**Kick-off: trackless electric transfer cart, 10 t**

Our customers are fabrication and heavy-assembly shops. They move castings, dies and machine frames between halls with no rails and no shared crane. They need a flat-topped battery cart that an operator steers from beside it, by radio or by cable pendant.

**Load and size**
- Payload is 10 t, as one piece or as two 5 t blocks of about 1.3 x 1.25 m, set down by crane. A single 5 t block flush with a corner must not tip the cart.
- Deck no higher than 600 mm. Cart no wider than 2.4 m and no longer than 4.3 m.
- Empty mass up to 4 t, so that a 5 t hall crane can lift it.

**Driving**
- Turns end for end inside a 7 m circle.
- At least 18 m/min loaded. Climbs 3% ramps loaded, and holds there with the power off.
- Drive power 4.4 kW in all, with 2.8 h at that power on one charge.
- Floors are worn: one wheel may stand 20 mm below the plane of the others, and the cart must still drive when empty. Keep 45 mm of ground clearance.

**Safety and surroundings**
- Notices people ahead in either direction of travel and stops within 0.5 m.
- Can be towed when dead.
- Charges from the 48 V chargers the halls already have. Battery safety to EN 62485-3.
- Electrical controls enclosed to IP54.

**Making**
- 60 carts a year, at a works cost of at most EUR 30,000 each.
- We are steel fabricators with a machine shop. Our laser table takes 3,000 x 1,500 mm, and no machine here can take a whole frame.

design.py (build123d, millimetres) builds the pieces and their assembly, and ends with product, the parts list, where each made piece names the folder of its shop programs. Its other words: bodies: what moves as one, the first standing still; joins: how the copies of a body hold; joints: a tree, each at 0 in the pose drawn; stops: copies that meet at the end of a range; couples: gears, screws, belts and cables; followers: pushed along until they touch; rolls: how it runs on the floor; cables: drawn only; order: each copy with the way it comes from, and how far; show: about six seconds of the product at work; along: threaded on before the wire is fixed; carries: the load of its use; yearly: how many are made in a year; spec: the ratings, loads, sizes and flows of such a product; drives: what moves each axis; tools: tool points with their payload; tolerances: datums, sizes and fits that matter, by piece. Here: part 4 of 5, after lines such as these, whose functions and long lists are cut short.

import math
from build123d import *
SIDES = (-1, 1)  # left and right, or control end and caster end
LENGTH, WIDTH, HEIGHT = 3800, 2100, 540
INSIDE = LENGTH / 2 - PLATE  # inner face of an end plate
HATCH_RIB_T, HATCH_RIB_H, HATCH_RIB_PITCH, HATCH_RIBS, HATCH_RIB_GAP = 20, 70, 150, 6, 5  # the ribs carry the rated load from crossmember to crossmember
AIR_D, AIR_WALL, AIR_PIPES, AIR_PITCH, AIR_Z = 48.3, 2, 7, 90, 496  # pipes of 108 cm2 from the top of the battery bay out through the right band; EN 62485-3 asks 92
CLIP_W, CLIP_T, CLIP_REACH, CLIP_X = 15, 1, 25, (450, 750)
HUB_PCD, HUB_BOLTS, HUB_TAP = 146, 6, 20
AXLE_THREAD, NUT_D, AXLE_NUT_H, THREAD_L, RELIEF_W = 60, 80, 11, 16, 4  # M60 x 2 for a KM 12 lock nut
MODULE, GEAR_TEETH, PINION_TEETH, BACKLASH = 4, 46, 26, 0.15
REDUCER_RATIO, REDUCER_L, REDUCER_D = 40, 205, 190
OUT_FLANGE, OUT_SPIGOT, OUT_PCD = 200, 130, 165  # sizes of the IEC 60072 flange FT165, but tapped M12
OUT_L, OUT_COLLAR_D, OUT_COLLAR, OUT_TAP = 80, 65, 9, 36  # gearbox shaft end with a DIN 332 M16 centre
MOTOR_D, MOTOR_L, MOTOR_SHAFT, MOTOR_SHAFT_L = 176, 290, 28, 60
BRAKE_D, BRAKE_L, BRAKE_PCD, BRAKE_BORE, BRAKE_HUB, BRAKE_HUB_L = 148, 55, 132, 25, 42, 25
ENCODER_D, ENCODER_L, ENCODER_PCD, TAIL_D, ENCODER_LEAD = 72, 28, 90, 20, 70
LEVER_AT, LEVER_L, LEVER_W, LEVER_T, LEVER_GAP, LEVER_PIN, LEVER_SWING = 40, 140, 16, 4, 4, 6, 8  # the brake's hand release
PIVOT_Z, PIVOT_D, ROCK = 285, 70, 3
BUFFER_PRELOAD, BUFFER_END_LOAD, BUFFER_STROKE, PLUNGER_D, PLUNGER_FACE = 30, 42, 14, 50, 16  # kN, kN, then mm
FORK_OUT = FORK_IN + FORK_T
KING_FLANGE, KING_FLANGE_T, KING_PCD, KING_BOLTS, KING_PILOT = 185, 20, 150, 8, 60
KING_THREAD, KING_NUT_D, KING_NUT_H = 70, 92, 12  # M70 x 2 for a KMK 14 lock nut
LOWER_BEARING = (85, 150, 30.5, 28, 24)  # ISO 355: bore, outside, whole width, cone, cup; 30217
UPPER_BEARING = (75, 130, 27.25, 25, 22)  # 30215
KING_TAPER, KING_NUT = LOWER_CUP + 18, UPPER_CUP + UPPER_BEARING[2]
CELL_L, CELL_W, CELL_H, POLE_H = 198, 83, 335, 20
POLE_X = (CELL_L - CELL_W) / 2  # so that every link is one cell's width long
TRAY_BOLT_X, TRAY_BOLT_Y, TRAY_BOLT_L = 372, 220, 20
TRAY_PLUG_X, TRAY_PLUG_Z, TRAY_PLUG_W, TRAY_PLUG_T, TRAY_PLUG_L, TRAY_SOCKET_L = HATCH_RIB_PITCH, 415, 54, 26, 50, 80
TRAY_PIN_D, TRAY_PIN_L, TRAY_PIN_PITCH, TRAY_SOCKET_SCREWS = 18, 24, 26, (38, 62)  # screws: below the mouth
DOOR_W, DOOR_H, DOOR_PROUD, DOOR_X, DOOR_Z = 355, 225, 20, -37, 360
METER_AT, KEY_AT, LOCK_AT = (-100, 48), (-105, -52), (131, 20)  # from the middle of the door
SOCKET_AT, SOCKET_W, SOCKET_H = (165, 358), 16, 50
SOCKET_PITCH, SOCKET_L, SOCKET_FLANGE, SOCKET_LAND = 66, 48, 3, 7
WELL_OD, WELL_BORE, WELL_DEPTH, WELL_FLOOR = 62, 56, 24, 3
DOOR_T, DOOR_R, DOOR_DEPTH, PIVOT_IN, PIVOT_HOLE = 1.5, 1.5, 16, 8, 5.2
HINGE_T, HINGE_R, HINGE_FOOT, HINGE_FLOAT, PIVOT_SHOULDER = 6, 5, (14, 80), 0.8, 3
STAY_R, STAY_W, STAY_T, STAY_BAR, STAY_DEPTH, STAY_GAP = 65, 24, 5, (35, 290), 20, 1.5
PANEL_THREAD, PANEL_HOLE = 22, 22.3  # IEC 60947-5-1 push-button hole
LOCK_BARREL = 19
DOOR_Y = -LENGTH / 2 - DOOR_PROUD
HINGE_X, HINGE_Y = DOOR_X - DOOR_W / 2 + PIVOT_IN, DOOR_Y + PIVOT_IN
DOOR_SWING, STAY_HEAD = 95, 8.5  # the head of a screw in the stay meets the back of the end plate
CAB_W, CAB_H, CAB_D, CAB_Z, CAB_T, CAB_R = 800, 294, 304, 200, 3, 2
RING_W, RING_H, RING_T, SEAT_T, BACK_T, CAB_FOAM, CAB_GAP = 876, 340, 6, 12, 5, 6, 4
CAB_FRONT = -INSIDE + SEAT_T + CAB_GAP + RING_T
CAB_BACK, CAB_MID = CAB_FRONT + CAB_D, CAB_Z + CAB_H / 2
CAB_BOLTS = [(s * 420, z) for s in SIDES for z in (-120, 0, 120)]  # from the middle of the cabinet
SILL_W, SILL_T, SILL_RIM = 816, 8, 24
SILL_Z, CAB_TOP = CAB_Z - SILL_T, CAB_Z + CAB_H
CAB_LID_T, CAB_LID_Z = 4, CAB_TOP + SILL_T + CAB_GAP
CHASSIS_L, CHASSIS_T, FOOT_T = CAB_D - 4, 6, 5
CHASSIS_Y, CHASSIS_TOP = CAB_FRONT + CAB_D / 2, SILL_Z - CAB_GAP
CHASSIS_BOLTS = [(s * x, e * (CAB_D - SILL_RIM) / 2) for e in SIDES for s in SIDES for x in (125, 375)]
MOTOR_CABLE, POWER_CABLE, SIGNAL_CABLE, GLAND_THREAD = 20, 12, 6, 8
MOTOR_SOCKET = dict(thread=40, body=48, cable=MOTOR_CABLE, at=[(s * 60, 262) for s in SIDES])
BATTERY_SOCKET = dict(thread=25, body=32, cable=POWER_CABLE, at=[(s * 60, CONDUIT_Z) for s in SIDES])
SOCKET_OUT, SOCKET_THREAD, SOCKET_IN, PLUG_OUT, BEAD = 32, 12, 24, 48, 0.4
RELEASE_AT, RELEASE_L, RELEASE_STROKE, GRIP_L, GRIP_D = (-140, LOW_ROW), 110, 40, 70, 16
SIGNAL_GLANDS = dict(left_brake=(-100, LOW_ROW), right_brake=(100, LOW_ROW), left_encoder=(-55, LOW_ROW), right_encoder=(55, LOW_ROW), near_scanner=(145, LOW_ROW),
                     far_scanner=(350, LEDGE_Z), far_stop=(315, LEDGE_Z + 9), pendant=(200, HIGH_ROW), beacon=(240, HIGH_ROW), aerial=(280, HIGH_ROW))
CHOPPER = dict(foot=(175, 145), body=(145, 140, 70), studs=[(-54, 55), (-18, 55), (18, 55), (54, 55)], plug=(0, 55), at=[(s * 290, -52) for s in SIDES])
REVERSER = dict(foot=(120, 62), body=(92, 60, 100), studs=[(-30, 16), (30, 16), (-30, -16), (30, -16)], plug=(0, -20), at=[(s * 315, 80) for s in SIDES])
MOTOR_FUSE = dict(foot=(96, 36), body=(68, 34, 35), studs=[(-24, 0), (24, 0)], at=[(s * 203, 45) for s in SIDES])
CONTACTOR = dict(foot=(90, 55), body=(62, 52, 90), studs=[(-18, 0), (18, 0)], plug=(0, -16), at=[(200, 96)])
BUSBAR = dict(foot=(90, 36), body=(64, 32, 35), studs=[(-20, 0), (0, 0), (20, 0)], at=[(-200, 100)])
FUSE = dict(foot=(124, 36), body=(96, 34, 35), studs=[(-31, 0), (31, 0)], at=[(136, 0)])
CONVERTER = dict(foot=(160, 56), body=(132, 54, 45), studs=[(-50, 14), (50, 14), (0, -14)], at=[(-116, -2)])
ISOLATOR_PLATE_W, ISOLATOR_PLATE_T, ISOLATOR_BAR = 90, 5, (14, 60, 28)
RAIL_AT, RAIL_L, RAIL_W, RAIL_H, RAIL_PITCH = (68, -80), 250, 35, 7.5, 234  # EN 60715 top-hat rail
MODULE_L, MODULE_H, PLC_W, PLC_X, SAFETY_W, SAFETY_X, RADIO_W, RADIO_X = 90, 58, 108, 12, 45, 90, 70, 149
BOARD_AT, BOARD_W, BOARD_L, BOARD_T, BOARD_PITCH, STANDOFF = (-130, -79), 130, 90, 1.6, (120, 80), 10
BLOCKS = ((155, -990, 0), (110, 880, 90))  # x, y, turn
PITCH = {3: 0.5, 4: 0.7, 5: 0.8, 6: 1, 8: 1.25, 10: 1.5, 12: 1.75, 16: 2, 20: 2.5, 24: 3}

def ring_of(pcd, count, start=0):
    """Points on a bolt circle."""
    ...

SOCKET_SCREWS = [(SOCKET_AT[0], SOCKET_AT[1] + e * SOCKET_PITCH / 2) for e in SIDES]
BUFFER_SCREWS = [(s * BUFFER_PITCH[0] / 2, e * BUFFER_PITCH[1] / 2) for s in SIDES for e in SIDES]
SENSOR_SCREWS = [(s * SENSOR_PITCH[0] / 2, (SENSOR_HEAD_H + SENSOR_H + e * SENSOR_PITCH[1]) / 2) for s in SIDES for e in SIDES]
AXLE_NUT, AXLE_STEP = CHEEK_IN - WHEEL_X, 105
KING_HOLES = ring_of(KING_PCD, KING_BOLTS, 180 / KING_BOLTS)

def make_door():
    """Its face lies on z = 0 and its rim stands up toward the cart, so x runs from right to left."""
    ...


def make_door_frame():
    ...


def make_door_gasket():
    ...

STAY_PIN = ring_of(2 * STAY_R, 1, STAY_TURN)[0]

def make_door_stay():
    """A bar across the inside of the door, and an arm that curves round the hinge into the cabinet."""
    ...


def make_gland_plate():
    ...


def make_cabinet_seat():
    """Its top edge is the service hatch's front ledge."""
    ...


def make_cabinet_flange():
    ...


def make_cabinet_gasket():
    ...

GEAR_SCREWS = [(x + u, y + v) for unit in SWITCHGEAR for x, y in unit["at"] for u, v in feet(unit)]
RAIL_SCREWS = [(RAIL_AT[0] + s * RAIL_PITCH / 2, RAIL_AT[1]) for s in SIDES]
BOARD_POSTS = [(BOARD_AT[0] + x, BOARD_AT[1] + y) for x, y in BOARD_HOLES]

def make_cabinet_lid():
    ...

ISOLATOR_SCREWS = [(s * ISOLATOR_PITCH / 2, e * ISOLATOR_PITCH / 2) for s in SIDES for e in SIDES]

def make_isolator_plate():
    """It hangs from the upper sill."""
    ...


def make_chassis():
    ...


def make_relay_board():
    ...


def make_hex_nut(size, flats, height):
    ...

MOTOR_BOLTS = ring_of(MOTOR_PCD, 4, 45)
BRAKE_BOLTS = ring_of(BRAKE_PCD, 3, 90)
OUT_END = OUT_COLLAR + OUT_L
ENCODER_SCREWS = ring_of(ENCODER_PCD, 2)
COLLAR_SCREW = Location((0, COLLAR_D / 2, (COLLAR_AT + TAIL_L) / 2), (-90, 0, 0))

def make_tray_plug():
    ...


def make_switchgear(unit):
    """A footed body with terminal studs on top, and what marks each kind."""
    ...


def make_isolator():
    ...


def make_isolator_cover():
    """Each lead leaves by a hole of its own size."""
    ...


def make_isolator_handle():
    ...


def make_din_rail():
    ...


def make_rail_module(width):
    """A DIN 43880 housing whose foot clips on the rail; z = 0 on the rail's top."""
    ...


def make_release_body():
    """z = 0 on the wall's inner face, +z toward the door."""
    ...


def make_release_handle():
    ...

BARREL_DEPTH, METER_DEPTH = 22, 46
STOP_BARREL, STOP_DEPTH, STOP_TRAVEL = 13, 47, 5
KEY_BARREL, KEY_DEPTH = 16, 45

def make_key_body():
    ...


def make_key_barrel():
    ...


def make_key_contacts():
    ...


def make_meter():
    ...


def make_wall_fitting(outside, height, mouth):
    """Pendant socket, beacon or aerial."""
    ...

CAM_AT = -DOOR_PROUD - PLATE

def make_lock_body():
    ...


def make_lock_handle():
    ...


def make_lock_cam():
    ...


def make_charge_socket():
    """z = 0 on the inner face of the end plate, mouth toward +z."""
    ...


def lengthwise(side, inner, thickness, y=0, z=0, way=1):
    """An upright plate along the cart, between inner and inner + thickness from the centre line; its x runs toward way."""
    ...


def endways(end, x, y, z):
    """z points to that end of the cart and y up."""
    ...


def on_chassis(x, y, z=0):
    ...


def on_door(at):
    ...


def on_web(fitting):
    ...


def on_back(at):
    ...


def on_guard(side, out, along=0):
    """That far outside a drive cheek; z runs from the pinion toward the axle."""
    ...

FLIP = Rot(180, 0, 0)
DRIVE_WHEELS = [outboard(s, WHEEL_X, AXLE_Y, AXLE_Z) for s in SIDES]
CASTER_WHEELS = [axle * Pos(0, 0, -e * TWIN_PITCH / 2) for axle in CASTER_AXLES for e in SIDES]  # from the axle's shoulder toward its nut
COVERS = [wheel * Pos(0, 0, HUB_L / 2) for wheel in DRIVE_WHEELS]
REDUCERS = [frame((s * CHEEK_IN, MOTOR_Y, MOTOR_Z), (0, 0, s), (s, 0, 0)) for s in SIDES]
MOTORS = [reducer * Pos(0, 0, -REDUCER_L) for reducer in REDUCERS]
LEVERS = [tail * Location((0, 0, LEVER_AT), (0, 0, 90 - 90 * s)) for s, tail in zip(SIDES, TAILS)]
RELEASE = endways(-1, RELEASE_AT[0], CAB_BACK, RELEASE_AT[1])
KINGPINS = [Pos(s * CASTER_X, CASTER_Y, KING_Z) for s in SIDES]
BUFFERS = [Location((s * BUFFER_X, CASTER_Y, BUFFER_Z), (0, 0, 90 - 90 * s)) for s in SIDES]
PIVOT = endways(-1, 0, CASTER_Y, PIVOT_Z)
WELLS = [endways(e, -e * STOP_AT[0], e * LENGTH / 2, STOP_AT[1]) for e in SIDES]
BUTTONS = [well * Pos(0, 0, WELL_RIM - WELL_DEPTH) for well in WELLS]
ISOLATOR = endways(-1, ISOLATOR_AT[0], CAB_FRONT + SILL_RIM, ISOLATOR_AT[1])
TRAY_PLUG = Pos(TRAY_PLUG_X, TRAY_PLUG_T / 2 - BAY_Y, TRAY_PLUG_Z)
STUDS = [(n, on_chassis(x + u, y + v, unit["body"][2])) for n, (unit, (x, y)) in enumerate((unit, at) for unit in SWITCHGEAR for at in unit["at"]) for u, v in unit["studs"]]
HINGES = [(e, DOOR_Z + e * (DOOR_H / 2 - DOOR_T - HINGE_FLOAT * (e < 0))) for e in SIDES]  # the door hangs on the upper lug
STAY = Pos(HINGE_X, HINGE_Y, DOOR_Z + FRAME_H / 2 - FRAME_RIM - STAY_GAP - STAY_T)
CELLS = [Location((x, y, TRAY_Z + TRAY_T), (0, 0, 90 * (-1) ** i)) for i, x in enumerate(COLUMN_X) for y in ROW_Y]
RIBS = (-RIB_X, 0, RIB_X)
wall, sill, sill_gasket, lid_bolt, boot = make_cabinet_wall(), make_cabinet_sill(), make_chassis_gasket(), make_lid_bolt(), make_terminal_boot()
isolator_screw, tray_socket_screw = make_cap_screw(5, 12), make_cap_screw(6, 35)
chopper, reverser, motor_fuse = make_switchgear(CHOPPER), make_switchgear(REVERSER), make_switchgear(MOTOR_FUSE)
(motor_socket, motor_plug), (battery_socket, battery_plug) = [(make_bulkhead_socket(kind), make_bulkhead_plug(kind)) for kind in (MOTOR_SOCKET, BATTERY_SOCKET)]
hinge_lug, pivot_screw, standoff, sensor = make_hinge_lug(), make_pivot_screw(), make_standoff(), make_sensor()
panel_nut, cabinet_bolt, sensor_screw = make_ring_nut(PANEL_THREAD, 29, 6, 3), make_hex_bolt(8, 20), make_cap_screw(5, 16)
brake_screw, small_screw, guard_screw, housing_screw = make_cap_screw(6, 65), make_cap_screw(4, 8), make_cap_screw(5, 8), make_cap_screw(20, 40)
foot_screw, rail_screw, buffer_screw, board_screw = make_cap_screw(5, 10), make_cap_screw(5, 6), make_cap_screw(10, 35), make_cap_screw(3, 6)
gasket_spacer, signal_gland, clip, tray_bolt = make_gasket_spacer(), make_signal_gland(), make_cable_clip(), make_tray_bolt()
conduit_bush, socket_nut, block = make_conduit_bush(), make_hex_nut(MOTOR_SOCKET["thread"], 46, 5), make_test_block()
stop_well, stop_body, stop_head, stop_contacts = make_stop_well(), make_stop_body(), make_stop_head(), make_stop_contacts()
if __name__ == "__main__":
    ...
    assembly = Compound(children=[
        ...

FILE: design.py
        *[TRAY_PLUG * endways(1, 0, TRAY_PLUG_T / 2, -below) * tray_socket_screw for below in TRAY_SOCKET_SCREWS],  # Tray socket screw
        TRAY_PLUG * make_tray_plug(),  # Tray plug-1

        endways(-1, DOOR_X, -LENGTH / 2, DOOR_Z) * make_door_frame(),  # Door frame-1
        *[Pos(HINGE_X, HINGE_Y, z - HINGE_T * (e > 0)) * hinge_lug for e, z in HINGES],  # Hinge lug
        *[Location((HINGE_X, HINGE_Y, z), (90 - 90 * e, 0, 0)) * pivot_screw for e, z in HINGES],  # Pivot screw
        endways(1, DOOR_X, DOOR_Y, DOOR_Z) * make_door(),  # Door-1
        STAY * make_door_stay(),  # Door stay-1
        STAY * Pos(*STAY_PIN, STAY_T) * rail_screw,  # Stay screw-1
        endways(1, DOOR_X, DOOR_Y + DOOR_T, DOOR_Z) * make_door_gasket(),  # Door gasket-1
        on_door(METER_AT) * make_meter(),  # Battery meter-1
        on_door(KEY_AT) * make_key_body(),  # Key switch body-1
        on_door(KEY_AT) * make_key_barrel(),  # Key switch barrel-1
        on_door(KEY_AT) * make_key_contacts(),  # Key switch contacts-1
        on_door(LOCK_AT) * make_lock_body(),  # Lock body-1
        on_door(LOCK_AT) * make_lock_handle(),  # Lock handle-1
        on_door(LOCK_AT) * make_lock_cam(),  # Lock cam-1
        on_door(LOCK_AT) * FLIP * Location((0, 0, DOOR_T), (0, 0, 30)) * make_hex_nut(LOCK_BARREL, 22, 3),  # Lock nut-1
        *[place * stop_well for place in WELLS],  # Stop well
        *[place * stop_body for place in BUTTONS],  # Emergency stop body
        *[place * stop_head for place in BUTTONS],  # Emergency stop head
        *[place * stop_contacts for place in BUTTONS],  # Emergency stop contacts
        endways(-1, SOCKET_AT[0], -INSIDE, SOCKET_AT[1]) * make_charge_socket(),  # Charging socket-1
        *[endways(1, x, -INSIDE + SOCKET_FLANGE, z) * small_screw for x, z in SOCKET_SCREWS],  # Socket screw
        on_web("pendant") * make_wall_fitting(28, 14, 17),  # Pendant socket-1
        on_web("beacon") * make_wall_fitting(50, 55, 0),  # Flashing buzzer-1
        on_web("aerial") * make_wall_fitting(46, 15, 0),  # Aerial-1
        *[on_door(at) * FLIP * Pos(0, 0, DOOR_T) * panel_nut for at in (METER_AT, KEY_AT)],  # Panel nut
        *[place * FLIP * Pos(0, 0, WELL_FLOOR) * panel_nut for place in BUTTONS],  # Panel nut

        *[lengthwise(s, CAB_W / 2 - CAB_T, CAB_T, CHASSIS_Y, CAB_MID) * wall for s in SIDES],  # Cabinet wall
        *[Pos(0, CHASSIS_Y, z) * sill for z in (SILL_Z, CAB_TOP)],  # Cabinet sill
        endways(-1, 0, CAB_BACK + BACK_T, 0) * make_gland_plate(),  # Gland plate-1
        endways(-1, 0, CAB_FRONT, CAB_MID) * make_cabinet_flange(),  # Cabinet flange-1
        endways(-1, 0, CAB_FRONT - RING_T, CAB_MID) * make_cabinet_gasket(),  # Cabinet gasket-1
        *[endways(-1, x, CAB_FRONT - RING_T, CAB_MID + z) * gasket_spacer for x, z in CAB_BOLTS],  # Gasket spacer
        *[Pos(x, CHASSIS_Y + y, z) * gasket_spacer for z in (CHASSIS_TOP, CAB_TOP + SILL_T) for x, y in CHASSIS_BOLTS],  # Gasket spacer
        *[Pos(0, CHASSIS_Y, z) * sill_gasket for z in (SILL_Z - CAB_FOAM, CAB_TOP + SILL_T)],  # Chassis gasket
        Pos(0, CHASSIS_Y, CAB_LID_Z) * make_cabinet_lid(),  # Cabinet lid-1
        *[Pos(x, CHASSIS_Y + y, CAB_LID_Z + CAB_LID_T) * lid_bolt for x, y in CHASSIS_BOLTS],  # Lid bolt
        ISOLATOR * make_isolator_plate(),  # Isolator plate-1
        ISOLATOR * make_isolator(),  # Isolator-1
        ISOLATOR * make_isolator_cover(),  # Isolator cover-1
        ISOLATOR * make_isolator_handle(),  # Isolator handle-1
        *[ISOLATOR * Pos(x, y, ISOLATOR_PLATE_T) * isolator_screw for x, y in ISOLATOR_SCREWS],  # Isolator screw
        endways(1, 0, -INSIDE, CAB_MID) * make_cabinet_seat(),  # Cabinet seat-1
        *[endways(1, x, CAB_FRONT, CAB_MID + z) * cabinet_bolt for x, z in CAB_BOLTS],  # Cabinet bolt
        *[on_back(at) * motor_socket for at in MOTOR_SOCKET["at"]],  # Motor socket
        *[on_back(at) * FLIP * Pos(0, 0, BACK_T) * socket_nut for at in MOTOR_SOCKET["at"]],  # Socket nut
        *[on_back(at) * motor_plug for at in MOTOR_SOCKET["at"]],  # Motor plug
        *[on_back(at) * battery_socket for at in BATTERY_SOCKET["at"]],  # Battery socket
        *[on_back(at) * battery_plug for at in BATTERY_SOCKET["at"]],  # Battery plug
        *[on_back(at) * signal_gland for at in SIGNAL_GLANDS.values()],  # Signal gland
        RELEASE * make_release_body(),  # Release body-1
        RELEASE * make_release_handle(),  # Release handle-1
        on_chassis(0, 0, -CHASSIS_T) * make_chassis(),  # Chassis-1
        *[on_chassis(x, y, -CHASSIS_T) * FLIP * cabinet_bolt for x, y in CHASSIS_BOLTS],  # Chassis bolt
        *[on_chassis(*at) * chopper for at in CHOPPER["at"]],  # Motor controller
        *[on_chassis(*at) * reverser for at in REVERSER["at"]],  # Reversing contactor
        *[on_chassis(*at) * motor_fuse for at in MOTOR_FUSE["at"]],  # Motor fuse
        on_chassis(*CONTACTOR["at"][0]) * make_switchgear(CONTACTOR),  # Main contactor-1
        on_chassis(*BUSBAR["at"][0]) * make_switchgear(BUSBAR),  # Negative busbar-1
        on_chassis(*FUSE["at"][0]) * make_switchgear(FUSE),  # Charge fuse-1
        on_chassis(*CONVERTER["at"][0]) * make_switchgear(CONVERTER),  # Converter-1
        *[place * boot for _, place in STUDS],  # Terminal boot
        *[on_chassis(x, y, FOOT_T) * foot_screw for x, y in GEAR_SCREWS],  # Foot screw
        on_chassis(*RAIL_AT) * make_din_rail(),  # Mounting rail-1
        *[on_chassis(x, y, 1) * rail_screw for x, y in RAIL_SCREWS],  # Rail screw
        on_chassis(PLC_X, RAIL_AT[1], RAIL_H) * make_rail_module(PLC_W),  # Logic controller-1
        on_chassis(SAFETY_X, RAIL_AT[1], RAIL_H) * make_rail_module(SAFETY_W),  # Safety relay-1
        on_chassis(RADIO_X, RAIL_AT[1], RAIL_H) * make_rail_module(RADIO_W),  # Radio receiver-1
        *[on_chassis(x, y) * standoff for x, y in BOARD_POSTS],  # Standoff
        on_chassis(*BOARD_AT, STANDOFF) * make_relay_board(),  # Relay board-1
        *[on_chassis(x, y, STANDOFF + BOARD_T) * board_screw for x, y in BOARD_POSTS],  # Board screw

        *[Location((x, y, HEIGHT), (0, 0, turn)) * block for x, y, turn in BLOCKS],  # Test block
    ])


# ================================================================ the product
YELLOW, BLUE, GREY, DARK = "#f0c010 paint", "#1f5aa6 paint", "#d3d6d0 paint", "#33363a paint"
S235, S355, S460, ALLOY, C45, DC01 = "mild steel S235", "structural steel S355", "structural steel S460", "alloy steel 42CrMo4", "steel C45", "steel DC01"
UP, DOWN, RIGHT, LEFT, BACK, FRONT = [0, 0, 1], [0, 0, -1], [1, 0, 0], [-1, 0, 0], [0, 1, 0], [0, -1, 0]
HANDS = ("left", "right")


def one(name, index=0):
    return f"{name}-{index + 1}"


def some(name, count, batch=0):
    """A run of copies: the first count of them, or a later batch of that size."""
    return [one(name, batch * count + k) for k in range(count)]


def each(index, *names):
    return [one(name, index) for name in names]


def thread(size, start, end, male=False, pitch=None):
    return {"male": male, "d": size, "pitch": pitch or PITCH[size], "from": list(start), "to": list(end)}


def tapped(size, places, start, end):
    return [thread(size, (x, y, start), (x, y, end)) for x, y in places]


def axial(size, pitch, start, end, male=False):
    return [thread(size, (0, 0, start), (0, 0, end), male, pitch)]


def bought(name, material, finish, grams, **more):
    return {"bought": name, "material": material, "finish": finish, "grams": grams, **more}


MADE = {
    (S235, YELLOW): ["Control deck", "Deck end", "Deck side", "Hatch", "Side band", "Vent band", "Air pipe", "Control plate", "End plate"],
    (S355, YELLOW): ["Hatch rib", "Service hatch", "Tow eye"],
    (S235, BLUE): ["Girder web", "Socket web", "Girder tail", "Inner web", "Vent web", "Girder floor", "Girder diaphragm", "Girder end", "Girder gusset", "Crossmember",
                   "Battery crossmember", "Battery bearer", "Vent bearer", "Bay rib", "Axle rib", "End rib", "Bolster rib", "Beam stop", "Power conduit", "Signal conduit",
                   "Sensor conduit", "Sensor bracket", "Sensor hanger", "Cabinet seat", "Gear hood", "Hood lid"],
    (DC01, DARK): ["Gear pan"],
    (S355, BLUE): ["Lifting lug", "Axle plate", "Drive cheek", "Bolster", "Pivot boss"],
    (S460, DARK): ["Beam side", "Beam top", "Beam rib", "Beam pad", "Beam striker"],
    (S355, DARK): ["Beam hub", "Fork crown", "Fork cheek", "Journal cheek", "Swivel housing"],
    ("cast steel", "#6f6a5e paint"): ["Wheel core", "Caster core"],
    ("rubber PU", "#85784f rubber"): ["Tread", "Caster tread"],  # cast polyurethane of 95 Shore A
    (ALLOY, BLUE): ["Drive axle"],
    (ALLOY, "blackened steel"): ["Caster axle", "Kingpin", "Pivot pin", "Wheel gear", "Pinion"],
    (C45, "blackened steel"): ["Drive spacer", "Drive sleeve", "Caster spacer", "Twin spacer"],
    (S235, "zinc steel"): ["Hub cover", "Pinion washer", "Keeper plate", "Chassis"],
    ("phosphor bronze", "bronze"): ["Pivot bush"],
    (S235, "black paint"): ["Battery tray", "Tray end"],
    ("copper", "tin"): ["Cell link"],
    ("PP", "light grey plastic"): ["Battery cover"],
    (DC01, GREY): ["Door", "Cabinet wall"],
    (S235, GREY): ["Door frame", "Hinge lug", "Door stay", "Gland plate", "Cabinet flange", "Cabinet sill", "Cabinet lid", "Isolator plate", "Gasket spacer"],
    (S235, "#d0202a paint"): ["Stop well"],
    ("foam", "black foam"): ["Cabinet gasket", "Chassis gasket"],
    ("FR4", "green"): ["Relay board"],
}
PIECES = {name: {"folder": name.lower().replace(" ", "_"), "material": material, "finish": finish} for (material, finish), names in MADE.items() for name in names}
THREADS = {
    "Drive axle": axial(AXLE_THREAD, 2, AXLE_NUT, AXLE_NUT - THREAD_L, True),
    "Caster axle": axial(AXLE_THREAD, 2, -FORK_OUT, -FORK_OUT - THREAD_L, True),
    "Kingpin": axial(KING_THREAD, 2, KING_NUT, KING_NUT + THREAD_L, True) + tapped(16, KING_HOLES, 0, KING_FLANGE_T),
}
for piece, threads in THREADS.items():
    PIECES[piece]["threads"] = threads

# Screws are class 8.8, and set screws 45H (45 HRC); those of the wheels, drives, beam, casters and door are set with thread locker, which the joins leave out
STANDARD = {
    "ISO10642 M10x20": ["Hatch screw"], "ISO4762 M10x25": ["Cover screw"], "ISO4762 M10x100": ["Gear screw"], "ISO4762 M12x40": ["Reducer screw"],
    "ISO4762 M12x30": ["Motor screw"], "ISO4762 M6x65": ["Brake screw"], "ISO4762 M4x8": ["Encoder screw", "Socket screw"],
    "ISO4762 M5x8": ["Guard screw"], "ISO4762 M20x40": ["Housing screw"], "ISO4762 M5x10": ["Foot screw"], "ISO4762 M5x6": ["Rail screw", "Stay screw"],
    "ISO4762 M10x35": ["Buffer screw"], "ISO4762 M3x6": ["Board screw"], "ISO4017 M16x30": ["Pinion bolt"], "ISO4017 M12x30": ["Keeper bolt"],
    "ISO4017 M16x45": ["Kingpin bolt"], "ISO4017 M10x16": ["Pole bolt"], "ISO4017 M8x20": ["Cabinet bolt", "Chassis bolt"],
    "ISO4026 M3x8": ["Encoder set screw"], "ISO4762 M5x16": ["Sensor screw"], "ISO2338 10x24": ["Dowel"],
    "ISO4026 M24x80": ["Buffer adjuster"], "ISO4032 M24": ["Adjuster nut"], "ISO4762 M5x12": ["Isolator screw"], "ISO4762 M6x35": ["Tray socket screw"],
}
PIECES |= {name: {"bought": size} for size, names in STANDARD.items() for name in names}

BEARING_STEEL, GROUND, STEEL, ZINC, NYLON = "bearing steel 100Cr6", "ground steel", "bright steel", "zinc steel", "PA6"
SPHERICAL = "spherical roller bearing 22213 C3, 65 x 120 x 31"
BALL = "sealed deep groove ball bearing 6213-2RS C3, 65 x 120 x 23"
LOWER_TAPER, UPPER_TAPER = [f"taper roller bearing {code}, {b[0]} x {b[1]} x {b[2]}" for code, b in ((30217, LOWER_BEARING), (30215, UPPER_BEARING))]
BUFFER = f"disc spring buffer with flange, preloaded to {BUFFER_PRELOAD} kN, {BUFFER_END_LOAD} kN at its stroke of {BUFFER_STROKE}, hardened plunger"
REDUCER = "two-stage planetary gearbox (reducer) 40:1, 1600 N m rated, 30 kN radial on taper roller bearings, spline 8 x 46 x 54, tapped flange 200, input IEC 100 B5"
MOTOR = "series-wound DC traction motor 48 V 2.2 kW for 60 min, 1500 rpm, 55 A, enclosed and surface cooled, flange FF215, second shaft end"
BRAKE = "spring-applied brake 32 N m, 24 V 40 W, bore 25, 148 x 54.9, with dust ring and self-returning hand release, 120 N at the lever"
PULL = "T-handle Bowden control, twist to lock, stroke 40, bulkhead M16x1.5, with a switch that opens when it is pulled"
MOTOR_CONNECTOR = "keyed push-pull bulkhead connector M40x1.5, 4 poles of 150 A for 16 mm2, IP67"
BATTERY_CONNECTOR = "keyed push-pull bulkhead connector M25x1.5, 1 pole of 200 A for 35 mm2, touch-proof, IP67"
ENCODER = "hollow-shaft incremental encoder 24 V, 1024 pulses, bore 20, with set screw collar"

STOP = "emergency stop button 22 mm, 40 mm head, twist release, 2 NC, sealed all round, with moulded-on lead, IP67 front and back"
KEY_SWITCH = "key switch for a plain 22 mm hole, 3 positions (off, radio, pendant), maintained, IP65; a supply contact of 6 A at 48 V DC, open at off, and 2 NO that select"
ISOLATOR_SWITCH = "panel-mounted battery isolator switch 48 V 275 A, quarter turn, rear studs under a clip-on cover, with a fused 10 A tap on its load side"
TRAY_CONNECTOR = "two-pole battery connector 175 A for 35 mm2, keyed, latching, touch-proof, IP65 when mated"
LOCK = "quarter-turn lever lock for cabinet doors, IP65, barrel M19, ramped cam 30"
BARREL = axial(PANEL_THREAD, 1.5, -0.5, -BARREL_DEPTH, True)
PIECES |= {
    "Drive bearing outer ring": bought(SPHERICAL, BEARING_STEEL, GROUND, 560),
    "Drive bearing inner ring": bought(SPHERICAL, BEARING_STEEL, GROUND, 990),
    "Caster bearing outer ring": bought(BALL, BEARING_STEEL, GROUND, 450),
    "Caster bearing inner ring": bought(BALL, BEARING_STEEL, GROUND, 550),
    "Lower bearing cup": bought(LOWER_TAPER, BEARING_STEEL, GROUND, 660),
    "Lower bearing cone": bought(LOWER_TAPER, BEARING_STEEL, GROUND, 1390),
    "Upper bearing cup": bought(UPPER_TAPER, BEARING_STEEL, GROUND, 450),
    "Upper bearing cone": bought(UPPER_TAPER, BEARING_STEEL, GROUND, 950),
    "Buffer body": bought(BUFFER, C45, "black paint", 19000),
    "Buffer plunger": bought(BUFFER, ALLOY, STEEL, 1350),
    "Hub seal": bought("rotary shaft seal 80 x 100 x 10, type A, nbr", "rubber", "black rubber", 62),
    "Swivel seal": bought("rotary shaft seal 120 x 150 x 12, type A, nbr", "rubber", "black rubber", 150),
    "Swivel cap": bought("bore end cap 130 x 12, steel covered with nbr", "rubber", "black rubber", 170),
    "Axle nut": bought("bearing lock nut KM 12, M60x2", C45, STEEL, 160, threads=axial(AXLE_THREAD, 2, 0, AXLE_NUT_H)),
    "Tab washer": bought("tab washer MB 12, 60 x 86 x 1.5, DIN 5406", DC01, STEEL, 25),
    "Axle key": bought("parallel key DIN6885 AB 10 x 8 x 18, steel C45", C45, STEEL, 10),
    "Kingpin nut": bought("self-locking bearing lock nut KMK 14, M70x2", C45, STEEL, 250, threads=axial(KING_THREAD, 2, 0, KING_NUT_H)),
    "Grease nipple": bought("grease nipple M10x1, DIN 71412 A, straight", C45, ZINC, 6, threads=axial(10, 1, 0, -5.5, True)),
    "Pivot shim": bought("shim ring 70 x 90 x 2, steel, DIN 988", DC01, STEEL, 39),
    "Motor key": bought("parallel key DIN6885 A 8 x 7 x 50, steel C45", C45, STEEL, 21),
    "Brake key": bought("parallel key DIN6885 A 8 x 7 x 25, steel C45", C45, STEEL, 10),
    "Reducer case": bought(REDUCER, "cast iron", "#56748c paint", 34000, threads=tapped(12, ring_of(OUT_PCD, 4), 0, -16) + tapped(12, MOTOR_BOLTS, -REDUCER_L, 16 - REDUCER_L)),
    "Reducer output": bought(REDUCER, ALLOY, STEEL, 3900, threads=axial(16, PITCH[16], OUT_END, OUT_END - OUT_TAP)),
    "Reducer input": bought(REDUCER, ALLOY, STEEL, 1900),
    "Motor stator": bought(MOTOR, "cast iron", "#2f7040 paint", 29000, threads=tapped(6, [(-y, x) for x, y in BRAKE_BOLTS], -MOTOR_L, 14 - MOTOR_L)),
    "Motor rotor": bought(MOTOR, "electrical steel M400-50A", "copper", 13000),
    "Brake body": bought(BRAKE, S235, ZINC, 2828, threads=tapped(4, ENCODER_SCREWS, BRAKE_L, BRAKE_L - 9)),
    "Brake plate": bought(BRAKE, S235, "grey steel", 957),
    "Brake lever": bought(BRAKE, S235, ZINC, 200),
    "Release body": bought(PULL, "stainless steel 304", STEEL, 190, threads=axial(16, 1.5, 0, -GLAND_THREAD, True)),
    "Release handle": bought(PULL, "stainless steel 304", "#c0281e plastic", 90),
    "Brake disc": bought(BRAKE, "steel hub, aluminium disc with linings", "black linings", 415),
    "Encoder body": bought(ENCODER, "aluminium A380", "black paint", 260),
    "Encoder hub": bought(ENCODER, "stainless steel 304", STEEL, 80, threads=[thread(3, COLLAR_SCREW.position, (0, TAIL_D / 2, COLLAR_SCREW.position.Z))]),
    "Cell": bought("valve-regulated lead-acid traction cell 2 V 250 Ah, 198 x 83, poles M10", "PP", "#d9d9d2 plastic", 15600,
                   threads=tapped(10, [(s * POLE_X, 0) for s in SIDES], CELL_H + POLE_H, CELL_H + POLE_H - 18)),
    "Cable lug": bought("right-angle crimp cable lug 35 mm2, M10, with an insulating sleeve", "copper", "tin", 30),
    "Tray bolt": bought(f"hex flange bolt M10 x {TRAY_BOLT_L}, class 8.8, zinc plated, DIN 6921", "steel, class 8.8", ZINC, 27.6, threads=axial(10, PITCH[10], -3, -TRAY_BOLT_L, True)),
    "Tray socket": bought(TRAY_CONNECTOR, NYLON, "blue plastic", 150),
    "Tray plug": bought(TRAY_CONNECTOR, NYLON, "blue plastic", 140),
    "Terminal boot": bought("insulating boot for an M8 terminal stud", "rubber", "black rubber", 2),
    "Lid bolt": bought("hexagon bolt M8 x 16 with a captive sealing washer, stainless", "stainless steel 304", STEEL, 13, threads=axial(8, PITCH[8], 0, -16, True)),
    "Battery fuse": bought("fuse link 125 A 350 V DC, BS 88, bolted tags at 85", "ceramic body, copper tags", "#e8e4d8 ceramic", 260),
    "Conduit bush": bought("barbed push-in end bush for 1/2 inch conduit", "TPE", "black rubber", 1.5),
    "Door gasket": bought("hollow sponge EPDM door seal 8 x 5, self-adhesive, joined to a ring; 0.6 N a cm at 30% squeeze", "foam", "black foam", 12),
    "Cable clip": bought("knock-on girder clip for a 10 mm flange and a 6 mm cable", "spring steel", ZINC, 9),
    "Obstacle sensor": bought("2D laser obstacle scanner, 24 V 3 W, 180 degrees, fields to 4 m: an output for slow, two self-tested ones for stop, IP65", "aluminium A380", "black paint", 300,
                              threads=tapped(5, SENSOR_SCREWS, 0, 8)),
    "Pivot screw": bought("shoulder screw 5 x 3, M4, stainless", "stainless steel 304", STEEL, 2, threads=axial(4, PITCH[4], 0, -6, True)),
    "Standoff": bought("hexagon standoff M3 x 10, male-female, brass", "brass C360", "brass", 2,
                       threads=axial(3, PITCH[3], 0, -5, True) + axial(3, PITCH[3], STANDOFF, STANDOFF - 7)),
    "Panel nut": bought("ring nut M22x1.5 for panel devices", NYLON, "grey plastic", 3, threads=axial(PANEL_THREAD, 1.5, 0, 6)),
    "Battery meter": bought("battery charge meter 48 V, panel mount 22 mm, IP65", "ABS", "#2a2622 plastic", 40, threads=BARREL),
    "Key switch body": bought(KEY_SWITCH, NYLON, "black plastic", 12, threads=axial(PANEL_THREAD, 1.5, -0.5, -KEY_BARREL, True)),
    "Key switch barrel": bought(KEY_SWITCH, "zinc", "chrome", 24),
    "Key switch contacts": bought(KEY_SWITCH, NYLON, "grey plastic", 20),
    "Emergency stop body": bought(STOP, NYLON, "#a01820 plastic", 14, threads=axial(PANEL_THREAD, 1.5, -0.5, -STOP_BARREL, True)),
    "Emergency stop head": bought(STOP, NYLON, "#e0303a plastic", 14),
    "Emergency stop contacts": bought(STOP, NYLON, "grey plastic", 28),
    "Lock body": bought(LOCK, "zinc", "chrome", 70, threads=axial(LOCK_BARREL, 1, -0.5, CAM_AT + 8, True)),
    "Lock handle": bought(LOCK, "zinc", "chrome", 50),
    "Lock cam": bought(LOCK, DC01, ZINC, 12),
    "Lock nut": bought("hex lock nut M19x1, 22 across flats", "brass C360", "nickel", 4, threads=axial(LOCK_BARREL, 1, 0, 3)),
    "Charging socket": bought("two-pole charging socket 50 A with a pilot contact that the plug closes, plug-in leads, touch-proof, sealed flange, IP65", "PC", "#3a3028 plastic", 60),
    "Pendant socket": bought("circular pendant socket 22 mm, 12 pins, 24 V, with cap and moulded-on lead, IP67", "zinc", "nickel", 30, threads=BARREL),
    "Flashing buzzer": bought("LED beacon 50 mm with 95 dB sounder, mount 22 mm, 24 V 3 W, moulded-on lead, IP65", "PC", "#f08a10 plastic", 80, threads=BARREL),
    "Aerial": bought("puck aerial 433 MHz, panel mount 22 mm, IP67", "ABS", "black plastic", 45, threads=BARREL),
    "Motor socket": bought(MOTOR_CONNECTOR, NYLON, "black plastic", 160, threads=axial(MOTOR_SOCKET["thread"], 1.5, 0, -SOCKET_THREAD, True)),
    "Socket nut": bought("hex lock nut M40x1.5, 46 across flats", "brass C360", "nickel", 25, threads=axial(MOTOR_SOCKET["thread"], 1.5, 0, 5)),
    "Motor plug": bought(MOTOR_CONNECTOR, NYLON, "orange plastic", 150),
    "Battery socket": bought(BATTERY_CONNECTOR, NYLON, "black plastic", 70, threads=axial(BATTERY_SOCKET["thread"], 1.5, 0, -SOCKET_THREAD, True)),
    "Battery plug": bought(BATTERY_CONNECTOR, NYLON, "orange plastic", 60),
    "Signal gland": bought("nylon gland M16x1.5 without lock nut, IP68, for a 6 mm cable", NYLON, "light grey plastic", 7, threads=axial(16, 1.5, 0, -GLAND_THREAD, True)),
    "Motor controller": bought("chopper speed controller for series motors with plug braking, 48 V, 275 A peak, with a 0 to 5 V speed input and an enable input",
                               "aluminium 6063-T6", "black anodised aluminium", 1800),
    "Reversing contactor": bought("reversing contactor 48 V 150 A, 24 V coils", "PBT-GF30", "#4a4a48 plastic", 950),
    "Motor fuse": bought("slow fuse 80 A 80 V in its holder", NYLON, "#b04a30 plastic", 130),
    "Main contactor": bought("main contactor 48 V 200 A, 24 V 12 W coil, with mirror contact", "PBT-GF30", "#4a4a48 plastic", 650),
    "Negative busbar": bought("insulated busbar, 3 studs, 250 A", NYLON, "black plastic", 170),
    "Charge fuse": bought("fuse 63 A 80 V in its holder", NYLON, "#b04a30 plastic", 180),
    "Isolator": bought(ISOLATOR_SWITCH, "PC", "black plastic", 330, threads=tapped(5, ISOLATOR_SCREWS, 0, -10)),
    "Isolator cover": bought(ISOLATOR_SWITCH, "PC", "black plastic", 28),
    "Isolator handle": bought(ISOLATOR_SWITCH, "PC", "#c0281e plastic", 30),
    "Converter": bought("DC-DC converter 48 V to 24 V, 200 W, with a low-battery cut-off that latches after 60 s under 44 V", "aluminium 6063-T6", "aluminium", 520),
    "Mounting rail": bought("top-hat rail 35 x 7.5, EN 60715", "galvanised steel DX51D", ZINC, 80),
    "Logic controller": bought("programmable logic controller 24 V with 2 encoder, 4 analogue and 12 switch inputs, 2 isolated analogue outputs 0 to 5 V and 10 relay outputs, "
                               "plug-in terminals, rail clip", "PC-ABS", "#b8bcc0 plastic", 340),
    "Safety relay": bought("configurable two-channel safety relay 24 V, PL e, 20 inputs, 3 force-guided contacts of 6 A, monitored reset, plug-in terminals, rail clip",
                           "PC-ABS", "#f0c010 plastic", 290),
    "Radio receiver": bought("radio remote receiver 24 V with two stop relays, a start relay and 2 analogue joystick outputs, plug-in terminals, rail clip, "
                             "sold paired with its hand transmitter", "PC-ABS", "#e0a020 plastic", 180),
    "Test block": bought("test weight 5 t, concrete and scrap in a steel box", "concrete", "#262626 paint", 5_000_000, prop=True),
}


# ---------------------------------------------------------------- bodies
TWINS = ("caster wheel", "twin wheel")  # the two wheels of a caster
BODIES = {"frame": ["Control deck-1"], "beam": [
    "Beam hub-1", "Grease nipple-1", *some("Housing screw", 8),
    *[c for k in (0, 1) for c in each(k, "Beam side", "Beam top", "Beam rib", "Beam pad", "Beam striker", "Buffer adjuster", "Adjuster nut", "Pivot bush", "Swivel housing",
                                      "Swivel seal", "Swivel cap", "Lower bearing cup", "Upper bearing cup")]]}
for k, hand in enumerate(HANDS):
    BODIES[f"{hand} wheel"] = [*each(k, "Wheel core", "Tread", "Hub cover", "Hub seal", "Wheel gear"), one("Hub seal", 2 + k), *some("Cover screw", HUB_BOLTS, k),
                               *some("Gear screw", HUB_BOLTS, k), *some("Dowel", 2, k), *some("Drive bearing outer ring", 2, k)]
    BODIES[f"{hand} pinion"] = each(k, "Reducer output", "Pinion", "Pinion washer", "Pinion bolt")
    BODIES[f"{hand} rotor"] = each(k, "Motor rotor", "Reducer input", "Motor key", "Brake key", "Brake disc", "Encoder hub", "Encoder set screw")
    BODIES[f"{hand} brake lever"] = [one("Brake lever", k)]
    BODIES[f"{hand} plunger"] = [one("Buffer plunger", k)]
    BODIES[f"{hand} fork"] = [*each(k, "Kingpin", "Kingpin nut", "Lower bearing cone", "Upper bearing cone", "Fork crown", "Fork cheek", "Journal cheek", "Caster axle"),
                              *each(2 + k, "Axle key", "Tab washer", "Axle nut"), *some("Kingpin bolt", KING_BOLTS, k), *some("Caster bearing inner ring", 4, k),
                              *some("Caster spacer", 2, k), *some("Twin spacer", 2, k)]
    for n, twin in enumerate(TWINS, 2 * k):
        BODIES[f"{hand} {twin}"] = [*each(n, "Caster core", "Caster tread"), *some("Caster bearing outer ring", 2, n)]
BODIES["release handle"] = ["Release handle-1"]
BODIES["isolator handle"] = ["Isolator handle-1"]
BODIES["door"] = ["Door-1", "Door stay-1", "Stay screw-1", "Door gasket-1", "Battery meter-1", "Key switch body-1", "Key switch contacts-1", "Lock body-1",
                  "Lock nut-1", *some("Panel nut", 2)]
BODIES["latch"] = ["Lock handle-1", "Lock cam-1"]
BODIES["key"] = ["Key switch barrel-1"]
BODIES["stop button"] = ["Emergency stop head-1"]
BODIES["far stop button"] = ["Emergency stop head-2"]


# ---------------------------------------------------------------- joins
# Welds are MIG fillets and butts; conduits and gasket spacers are only tacked, and the seams of the cabinet, its seat, door frame and stop well run all round.
# A gear hood is stitched along its legs only, clear of the reducer's bore.
# Bored plates and bosses are finished first and welded last, on a mandrel: an axle plate in line with its drive cheek, the pivot bosses, the cheeks of a fork.
def joined(how, first, *others):
    return [[first, other, how] for other in others]


SILL_SPACERS = [some("Gasket spacer", len(CAB_BOLTS) + (k + 1) * len(CHASSIS_BOLTS))[-len(CHASSIS_BOLTS):] for k in (0, 1)]  # the lower sill's and the upper's
MODULES = ["Logic controller-1", "Safety relay-1", "Radio receiver-1"]
GEAR_COPIES = [*some("Motor controller", 2), *some("Reversing contactor", 2), *some("Motor fuse", 2), "Main contactor-1", "Negative busbar-1", "Charge fuse-1", "Converter-1"]
DECKS, END_PLATES = ["Control deck-1", "Deck end-1"], ["Control plate-1", "End plate-1"]
WEBS, INNER_WEBS = ["Girder web-1", "Socket web-1"], ["Inner web-1", "Vent web-1"]
SIDE_BANDS, TRAY_BEARERS = ["Side band-1", "Vent band-1"], ["Battery bearer-1", "Vent bearer-1"]
JOINS = []
for k in (0, 1):  # the two girders
    web, tail, inner = WEBS[k], one("Girder tail", k), INNER_WEBS[k]
    JOINS += joined("weld", one("Deck side", k), *DECKS, web, inner, TRAY_BEARERS[k], *some("Battery crossmember", 2))
    JOINS += joined("weld", web, tail, *DECKS, "Crossmember-1", "Crossmember-2", "Control plate-1", *each(k, "Girder floor", "Axle plate"),
                    *some("Girder diaphragm", 2, k), *each(2 * k, "Girder end", "Girder gusset", "Lifting lug"))
    JOINS += joined("weld", tail, DECKS[1], "Crossmember-3", "Crossmember-4", "End plate-1", *some("Bolster", 2), one("Girder floor", k),
                    *each(2 * k + 1, "Girder end", "Girder gusset", "Lifting lug"))
    JOINS += joined("weld", inner, "Crossmember-2", "Crossmember-3", *some("Battery crossmember", 2), *some("Girder diaphragm", 2, k), *some("Girder end", 2, k),
                    one("Girder floor", k), *DECKS)
    JOINS += joined("weld", SIDE_BANDS[k], *DECKS, one("Deck side", k), web, tail, *END_PLATES, *some("Lifting lug", 2, k))
    JOINS += joined("weld", one("Drive cheek", k), DECKS[0], "Crossmember-1", "Crossmember-2")
    JOINS += joined("weld", one("Gear hood", k), *each(k, "Drive cheek", "Hood lid"))
    JOINS += joined("weld", TRAY_BEARERS[k], *some("Battery crossmember", 2))
    JOINS += joined("weld", one("Beam stop", k), DECKS[1], *some("Bolster", 2))
    JOINS += joined("weld", one("Power conduit", k), "Crossmember-1", "Crossmember-2", "Battery crossmember-1")
    JOINS += joined("weld", one("End rib", k), DECKS[0], "Crossmember-1", "Control plate-1")
    JOINS += [[one(piece, 2 * k + e), one("Crossmember", at[e]), "weld"] for piece, at in (("Girder end", (1, 2)), ("Girder gusset", (0, 3))) for e in (0, 1)]
for e in (0, 1):  # the two ends
    JOINS += joined("weld", DECKS[e], END_PLATES[e], one("Battery crossmember", e), *some("Crossmember", 2, e))
    JOINS += joined("weld", one("Tow eye", e), DECKS[e], END_PLATES[e])
    JOINS += joined("weld", one("Bolster", e), DECKS[1], one("Pivot boss", e))
    for piece in some("Bay rib", len(RIBS), e):
        JOINS += joined("weld", piece, DECKS[e], one("Battery crossmember", e), one("Crossmember", 1 + e))
    for piece in some("Bolster rib", 2, e):
        JOINS += joined("weld", piece, DECKS[1], one("Bolster", e), ("Crossmember-4", "End plate-1")[e])
for piece in some("Bay rib", len(RIBS), 2):
    JOINS += joined("weld", piece, DECKS[1], "Crossmember-3", "Crossmember-4")
for piece in some("Axle rib", len(RIBS)):
    JOINS += joined("weld", piece, DECKS[0], "Crossmember-1", "Crossmember-2")
for piece in some("Air pipe", AIR_PIPES):
    JOINS += joined("weld", piece, TRAY_BEARERS[1], SIDE_BANDS[1])
JOINS += [["Sensor bracket-1", "Crossmember-1", "weld"], ["Sensor hanger-1", "Bolster-2", "weld"], ["Sensor conduit-1", "End plate-1", "weld"], ["Stop well-2", "End plate-1", "weld"]]
JOINS += joined("weld", "Signal conduit-1", "Crossmember-1", "Crossmember-4", "Bolster-2")
for k, conduit in enumerate([*some("Power conduit", 2), "Signal conduit-1", "Sensor conduit-1"]):
    JOINS += joined("press", conduit, *some("Conduit bush", 2, k))
JOINS += joined("weld", "Control plate-1", "Door frame-1", "Stop well-1", *some("Hinge lug", 2), "Cabinet seat-1")
for piece in some("Beam side", 2):
    JOINS += joined("weld", piece, "Beam hub-1", *some("Beam top", 2), *some("Beam rib", 2), *some("Beam pad", 2), *some("Beam striker", 2))
JOINS += joined("press", "Beam hub-1", *some("Pivot bush", 2))
for k in (0, 1):
    JOINS += joined("weld", one("Beam rib", k), *each(k, "Beam top", "Beam pad"))
    JOINS += joined("weld", one("Fork crown", k), *each(k, "Fork cheek", "Journal cheek"))
    JOINS += joined("press", one("Swivel housing", k), *each(k, "Swivel seal", "Swivel cap", "Lower bearing cup", "Upper bearing cup"))
    JOINS += joined("press", one("Wheel core", k), *some("Drive bearing outer ring", 2, k), *some("Dowel", 2, k))
    JOINS += joined("snap", one("Motor socket", k), one("Motor plug", k)) + joined("snap", one("Battery socket", k), one("Battery plug", k))
    JOINS += joined("press", one("Wheel gear", k), one("Hub seal", 2 + k))
JOINS += [[one("Tread", k), one("Wheel core", k), "overmould"] for k in (0, 1)]
for n in range(len(CASTER_WHEELS)):
    JOINS += joined("overmould", one("Caster tread", n), one("Caster core", n)) + joined("press", one("Caster core", n), *some("Caster bearing outer ring", 2, n))
JOINS += joined("weld", "Hatch-1", *some("Hatch rib", HATCH_RIBS)) + joined("rests", "Battery cover-1", *some("Pole bolt", 2 * len(CELLS)))
JOINS += [[one("Hub cover", k), one("Hub seal", k), "press"] for k in range(len(COVERS))]
JOINS += joined("weld", "Battery tray-1", *some("Tray end", 2)) + joined("rests", "Battery tray-1", *some("Cell", len(CELLS)))
for k in (0, 1):
    JOINS += joined("weld", one("Cabinet wall", k), *some("Cabinet sill", 2), "Gland plate-1", "Cabinet flange-1")
    JOINS += joined("weld", one("Cabinet sill", k), "Gland plate-1", "Cabinet flange-1", *SILL_SPACERS[k]) + joined("glue", one("Chassis gasket", k), one("Cabinet sill", k))
JOINS += joined("weld", "Cabinet flange-1", *some("Gasket spacer", len(CAB_BOLTS))) + joined("weld", "Door-1", "Door stay-1")
JOINS += joined("weld", "Cabinet sill-2", "Isolator plate-1") + joined("snap", "Isolator-1", "Isolator cover-1") + joined("snap", "Tray socket-1", "Tray plug-1")
JOINS += [[one("Terminal boot", k), GEAR_COPIES[n], "press"] for k, (n, _) in enumerate(STUDS)]
JOINS += joined("clamp", "Crossmember-1", *some("Cable clip", len(CLIP_X)))
JOINS += [["Door gasket-1", "Door-1", "glue"], ["Cabinet gasket-1", "Cabinet flange-1", "glue"]]
JOINS += [[module, "Mounting rail-1", "snap"] for module in MODULES]
JOINS += [[one("Test block", e), DECKS[e], "rests"] for e in (0, 1)]


# ---------------------------------------------------------------- joints
def hinge(name, on, moves, at, axis, **more):
    return {"name": name, "type": "hinge", "on": on, "moves": moves, "at": list(at), "axis": axis, **more}


# The buffers and the floor hold the beam level, and only an uneven floor rocks it
JOINTS = [hinge("levelling", "frame", "beam", PIVOT.position, BACK, range=[-ROCK, ROCK], holds_by="load")]
JOINTS += [{"name": "brake release", "type": "slide", "on": "frame", "moves": "release handle", "at": list(RELEASE.position), "axis": FRONT, "range": [0, RELEASE_STROKE],
            "holds_by": ["Release handle-1", "Release body-1"]}]
COUPLES, DRIVES, FOLLOWERS = [], [], []
RATIO = REDUCER_RATIO * GEAR_TEETH / PINION_TEETH
MOTOR_TORQUE, MOTOR_RPM, EFFICIENCY, OVERLOAD, WHEEL_LOAD = 14, 1500, 0.85, 2.4, 48000
for k, hand in enumerate(HANDS):
    JOINTS += [hinge(f"{hand} wheel", "frame", f"{hand} wheel", DRIVE_WHEELS[k].position, RIGHT),
               hinge(f"{hand} pinion", "frame", f"{hand} pinion", REDUCERS[k].position, RIGHT),
               hinge(f"{hand} rotor", "frame", f"{hand} rotor", MOTORS[k].position, RIGHT),
               hinge(f"{hand} swivel", "beam", f"{hand} fork", KINGPINS[k].position, UP),
               *[hinge(f"{hand} {twin}", f"{hand} fork", f"{hand} {twin}", CASTER_WHEELS[n].position, RIGHT) for n, twin in enumerate(TWINS, 2 * k)],
               hinge(f"{hand} brake lever", "frame", f"{hand} brake lever", LEVERS[k].position, (BACK, FRONT)[k], range=[0, LEVER_SWING]),
               {"name": f"{hand} buffer", "type": "slide", "on": "frame", "moves": f"{hand} plunger", "at": list(BUFFERS[k].position), "axis": UP, "range": [0, BUFFER_STROKE]}]
    FOLLOWERS.append({"joint": f"{hand} buffer", "between": each(k, "Buffer plunger", "Buffer adjuster"), "toward": -1})
    COUPLES += [{"follows": f"{hand} pinion", "drive": f"{hand} wheel", "ratio": -GEAR_TEETH / PINION_TEETH, "between": each(k, "Pinion", "Wheel gear")},
                {"follows": f"{hand} rotor", "drive": f"{hand} pinion", "ratio": REDUCER_RATIO, "between": each(k, "Reducer input", "Reducer output"), "unit": True},
                {"follows": f"{hand} brake lever", "drive": "brake release", "ratio": LEVER_SWING / RELEASE_STROKE, "cable": True}]
    DRIVES.append({"joint": f"{hand} wheel", "by": each(k, "Motor stator", "Motor rotor"), "rated": round(MOTOR_TORQUE * RATIO * EFFICIENCY),
                   "peak": round(OVERLOAD * MOTOR_TORQUE * RATIO * EFFICIENCY), "speed": round(6 * MOTOR_RPM / RATIO), "brake": True})
JOINTS += [hinge("door", "frame", "door", (HINGE_X, HINGE_Y, DOOR_Z), DOWN, range=[0, DOOR_SWING], after={"latch": 90}, holds_by="hand"),
           hinge("latch", "door", "latch", on_door(LOCK_AT).position, BACK, range=[0, 90], holds_by=["Lock handle-1", "Lock body-1"]),
           hinge("key", "door", "key", on_door(KEY_AT).position, BACK, range=[0, 90], holds_by=["Key switch barrel-1", "Key switch body-1"]),
           hinge("isolator", "frame", "isolator handle", ISOLATOR.position, BACK, range=[0, 90], holds_by=["Isolator handle-1", "Isolator-1"]),
           # The button latches when pressed and is freed by a twist; only its stroke is listed
           *[{"name": f"{end}emergency stop", "type": "slide", "on": "frame", "moves": f"{end}stop button", "at": list(place.position), "axis": way, "range": [0, STOP_TRAVEL],
              "holds_by": each(k, "Emergency stop head", "Emergency stop body")} for k, (end, place, way) in enumerate(zip(("", "far "), BUTTONS, (BACK, FRONT)))]]
STOPS = [{"joint": "levelling", "at": ROCK, "between": ["Beam side-1", "Beam stop-1"]},
         {"joint": "levelling", "at": -ROCK, "between": ["Beam side-1", "Beam stop-2"]},
         {"joint": "door", "at": DOOR_SWING, "between": ["Stay screw-1", "Control plate-1"]}]


# ---------------------------------------------------------------- order of assembly
def put(copies, way=None, travel=None):
    step = {"put": [copies] if isinstance(copies, str) else copies}
    return step | ({"from": way, "travel": travel} if way else {})


def steer(copies, *moves):
    return put(copies) | {"path": [list(move) for move in moves]}


def group(name, *steps):
    return {"group": name, "steps": list(steps)}


DROP = (0, 0, -600)


def from_below(copies, first=None):
    return steer(copies, first, DROP) if first else put(copies, DOWN, -DROP[2])


def cover_steps(k, out):
    name = f"cover {k + 1}"
    return [group(name, put(one("Hub cover", k)), put(one("Hub seal", k), out, 30)), put("@" + name, out, 60), put(some("Cover screw", HUB_BOLTS, k), out, 50)]


def wheel_steps(core, tread):
    return [put(core), put(tread) | {"in_place": "poured"}]


def axle_steps(n, way):
    """The key goes in first, and holds the axle while the nut is tightened."""
    return [put(one(piece, n), way, 40) for piece in ("Axle key", "Tab washer", "Axle nut")]


def drive_steps(k):
    s, hand = SIDES[k], HANDS[k]
    out, inward = [s, 0, 0], [-s, 0, 0]
    guard = on_guard(s, 0)
    across, along = guard.x_axis.direction, guard.z_axis.direction
    rings = [each(2 * k + e, "Drive bearing outer ring", "Drive bearing inner ring") for e in (0, 1)]
    return [
        group(f"{hand} reducer", put(each(k, "Reducer case", "Reducer output", "Reducer input")),
              *[put(one(piece, k), out, 110) for piece in ("Pinion", "Pinion washer", "Pinion bolt")]),
        from_below(f"@{hand} reducer", (-s * 115, 0, 0)),
        from_below(some("Reducer screw", 4, k), (s * 130, 0, 0)),
        group(f"{hand} motor", put(each(k, "Motor stator", "Motor rotor")), put(each(k, "Motor key", "Brake key"), [0, 0, s], 140),
              put(each(k, "Brake body", "Brake plate", "Brake disc", "Brake lever"), inward, 130), put(some("Brake screw", 3, k), inward, 130),
              put(each(k, "Encoder body", "Encoder hub"), inward, 70), put(some("Encoder screw", 2, k), inward, 70),
              put(one("Encoder set screw", k), BACK, 90)),
        from_below(f"@{hand} motor", (-s * (MOTOR_SHAFT_L + 4), 0, 0)),
        *[steer(some("Motor screw", 2, 2 * k + e), (-s * 35, 0, 0), (0, 60 * SIDES[e], 0), DROP) for e in (0, 1)],
        group(f"{hand} drive wheel", *wheel_steps(*each(k, "Wheel core", "Tread")), put(rings[1], out, 80), put(one("Drive spacer", k), inward, 160), put(rings[0], inward, 80), *cover_steps(k, out),
              group(f"{hand} gear", put(one("Wheel gear", k)), put(one("Hub seal", 2 + k), inward, 30)),
              put(f"@{hand} gear", inward, 60), put(some("Gear screw", HUB_BOLTS, k), inward, 120), put(some("Dowel", 2, k), inward, 120), put(one("Drive sleeve", k), inward, 130)),
        from_below(f"@{hand} drive wheel", (0, 20, -20)),
        put(one("Drive axle", k), out, 460),
        *axle_steps(k, inward),
        from_below(one("Gear pan", k), tuple(along * 150)),
        put(some("Guard screw", 2, 2 * k), list(-across), 30),
        steer(some("Guard screw", 2, 2 * k + 1), across * 30, (0, 130, 0), DROP),
    ]


def twin_steps(k):
    """Both wheels of a caster, each with its two spacers in its bore, stacked as they go into the fork."""
    wheels = []
    for n, twin in enumerate(TWINS, 2 * k):
        rings = [each(2 * n + e, "Caster bearing outer ring", "Caster bearing inner ring") for e in (0, 1)]
        wheels.append(group(f"{HANDS[k]} {twin}", *wheel_steps(*each(n, "Caster core", "Caster tread")), put(rings[1], LEFT, 50), put(one("Caster spacer", n), RIGHT, 70),
                            put(rings[0], RIGHT, 50), put(one("Twin spacer", n), RIGHT, 40)))
    return [*wheels, group(f"{HANDS[k]} twins", put("@" + wheels[0]["group"]), put("@" + wheels[1]["group"], RIGHT, 60)), put(f"@{HANDS[k]} twins", DOWN, 320)]


def caster_steps(k):
    """As in a wheel hub: the cups and the seal are pressed into the housing, the lower cone lies loose behind the seal, and both cones slide onto the kingpin."""
    hand = HANDS[k]
    return [
        group(f"{hand} fork", put(one("Fork crown", k)), put(each(k, "Fork cheek", "Journal cheek"), DOWN, 60), put(one("Kingpin", k), UP, 40),
              put(some("Kingpin bolt", KING_BOLTS, k), DOWN, 300)),
        group(f"{hand} swivel", put(one("Swivel housing", k)), put(one("Upper bearing cup", k), UP, 70), put(one("Lower bearing cup", k), DOWN, 70),
              put(one("Lower bearing cone", k), DOWN, 70), put(one("Swivel seal", k), DOWN, 30)),
        group(f"{hand} caster", put(f"@{hand} fork"), put(f"@{hand} swivel", UP, 150), put(one("Upper bearing cone", k), UP, 70), put(one("Kingpin nut", k), UP, 50),
              put(one("Swivel cap", k), UP, 30), *twin_steps(k), put(one("Caster axle", k), LEFT, 300), *axle_steps(2 + k, RIGHT)),
        put(f"@{hand} caster", DOWN, 300),
        put(some("Housing screw", 4, k), UP, 130),
    ]


def by_end(name, count):
    """Ribs slide in under the flange from the end of the cart that it points to."""
    return [from_below(some(name, count, e), (0, 100 * SIDES[e], 0)) for e in (0, 1)]


def by_side(name, count, travel):
    return [put(some(name, count, k), [SIDES[k], 0, 0], travel) for k in (0, 1)]


# The frame is welded upside down on its deck, from the middle outward.
FRAME_STEPS = [
    put(DECKS[0]), put(some("Deck side", 2), BACK, 50), put(DECKS[1], BACK, 50),
    from_below(INNER_WEBS), from_below(some("Battery crossmember", 2)), from_below(TRAY_BEARERS), from_below(some("Girder diaphragm", 4)),
    *by_end("Bay rib", len(RIBS)), from_below(["Crossmember-2", "Crossmember-3"]), put(WEBS[0], LEFT, 150), put(WEBS[1], RIGHT, 150), *by_side("Girder tail", 1, 150),
    from_below(some("Girder floor", 2)), from_below(some("Girder end", 4)),
    from_below(some("Drive cheek", 2), (0, -100, 0)), from_below(some("Axle rib", len(RIBS)), (0, -100, 0)), from_below(some("Bay rib", len(RIBS), 2), (0, 100, 0)),
    from_below(["Crossmember-1", "Crossmember-4"]), from_below(some("Girder gusset", 4)), from_below(some("Bolster rib", 2), (0, 100, 0)),
    *[group(f"bolster {e + 1}", put(one("Bolster", e)), put(one("Pivot boss", e), (BACK, FRONT)[e], 40)) for e in (0, 1)],
    from_below("@bolster 1"), from_below(some("Beam stop", 2)), from_below("@bolster 2"), from_below(some("Bolster rib", 2, 1)),
    from_below(["Sensor bracket-1", "Sensor hanger-1"]), put(some("Power conduit", 2), FRONT, 1700), put("Signal conduit-1", FRONT, 3800),
    from_below(some("End rib", 2), (0, -100, 0)), put(SIDE_BANDS[0], LEFT, 150), put(SIDE_BANDS[1], RIGHT, 150), put(some("Air pipe", AIR_PIPES), RIGHT, 650),
    *by_side("Lifting lug", 2, 150), *by_side("Axle plate", 1, 150), put("End plate-1", BACK, 50), put("Stop well-2", BACK, 50), from_below("Sensor conduit-1"),
    from_below(some("Gear hood", 2)), from_below(some("Hood lid", 2)),
    group("control end", put("Control plate-1"), put("Door frame-1", FRONT, 40), put(some("Hinge lug", 2), FRONT, 40), put("Stop well-1", FRONT, 50),
          put("Cabinet seat-1", BACK, 40)),
    put("@control end", FRONT, 60), put("Tow eye-1", FRONT, 100), put("Tow eye-2", BACK, 100),
    *[from_below(some("Conduit bush", 6)[e::2], (0, 40 * SIDES[e], 0)) for e in (0, 1)],
    *[from_below(some("Conduit bush", 2, 3)[e], (30 * SIDES[e], 0, 0)) for e in (0, 1)],
]
BEAM_STEPS = [
    *[from_below(each(k, "Buffer body", "Buffer plunger")) for k in (0, 1)], from_below(some("Buffer screw", 2 * len(BUFFER_SCREWS))),
    group("beam", put("Beam side-1"), put("Beam hub-1", BACK, 300), put(some("Beam pad", 2) + some("Beam striker", 2), BACK, 230), put(some("Beam rib", 2), BACK, 230),
          put("Beam side-2", BACK, 60), put(some("Beam top", 2), UP, 50), put("Pivot bush-1", FRONT, 90), put("Pivot bush-2", BACK, 90), put("Grease nipple-1", DOWN, 60),
          *caster_steps(0), *caster_steps(1)),
    from_below("@beam"), from_below(some("Pivot shim", 2)), from_below("Pivot pin-1", (0, -390, 0)), steer("Keeper plate-1", (0, 0, 15), (0, -50, 0), DROP),
    put(some("Keeper bolt", 2), FRONT, 50),
    from_below(some("Buffer adjuster", 2)), from_below(some("Adjuster nut", 2)),  # with the beam level, each is run up until it touches its plunger, and locked
]
CABINET_STEPS = [
    put("Emergency stop body-1", FRONT, 60), from_below("Panel nut-3", (0, 40, 0)), from_below("Emergency stop contacts-1", (0, 40, 0)), put("Emergency stop head-1", FRONT, 40),
    put("Emergency stop body-2", BACK, 60), from_below("Panel nut-4", (0, -40, 0)), from_below("Emergency stop contacts-2", (0, -40, 0)), put("Emergency stop head-2", BACK, 40),
    from_below("Charging socket-1", (0, 40, 0)), put(some("Socket screw", 2), BACK, 60),
    group("door", put("Door-1"), put("Door stay-1", BACK, 40), steer("Door gasket-1", (0, 40, 0), (-90, 0, 0), (0, 150, 0)),
          put(["Battery meter-1", "Key switch body-1", "Lock body-1"], FRONT, 70),
          put([*some("Panel nut", 2), "Lock nut-1"], BACK, 70), put("Key switch contacts-1", BACK, 50), put(["Key switch barrel-1", "Lock handle-1"], FRONT, 70)),
    steer("@door", (-15, 0, 0), (0, -200, 0)) | {"turn": {"at": [HINGE_X, HINGE_Y, DOOR_Z], "axis": DOWN, "angle": 90}},
    put("Pivot screw-1", DOWN, 30), put("Pivot screw-2", UP, 30), steer("Stay screw-1", (0, 0, 15), (0, 60, 0), DROP),
    from_below("Lock cam-1", (0, 20, 0)),
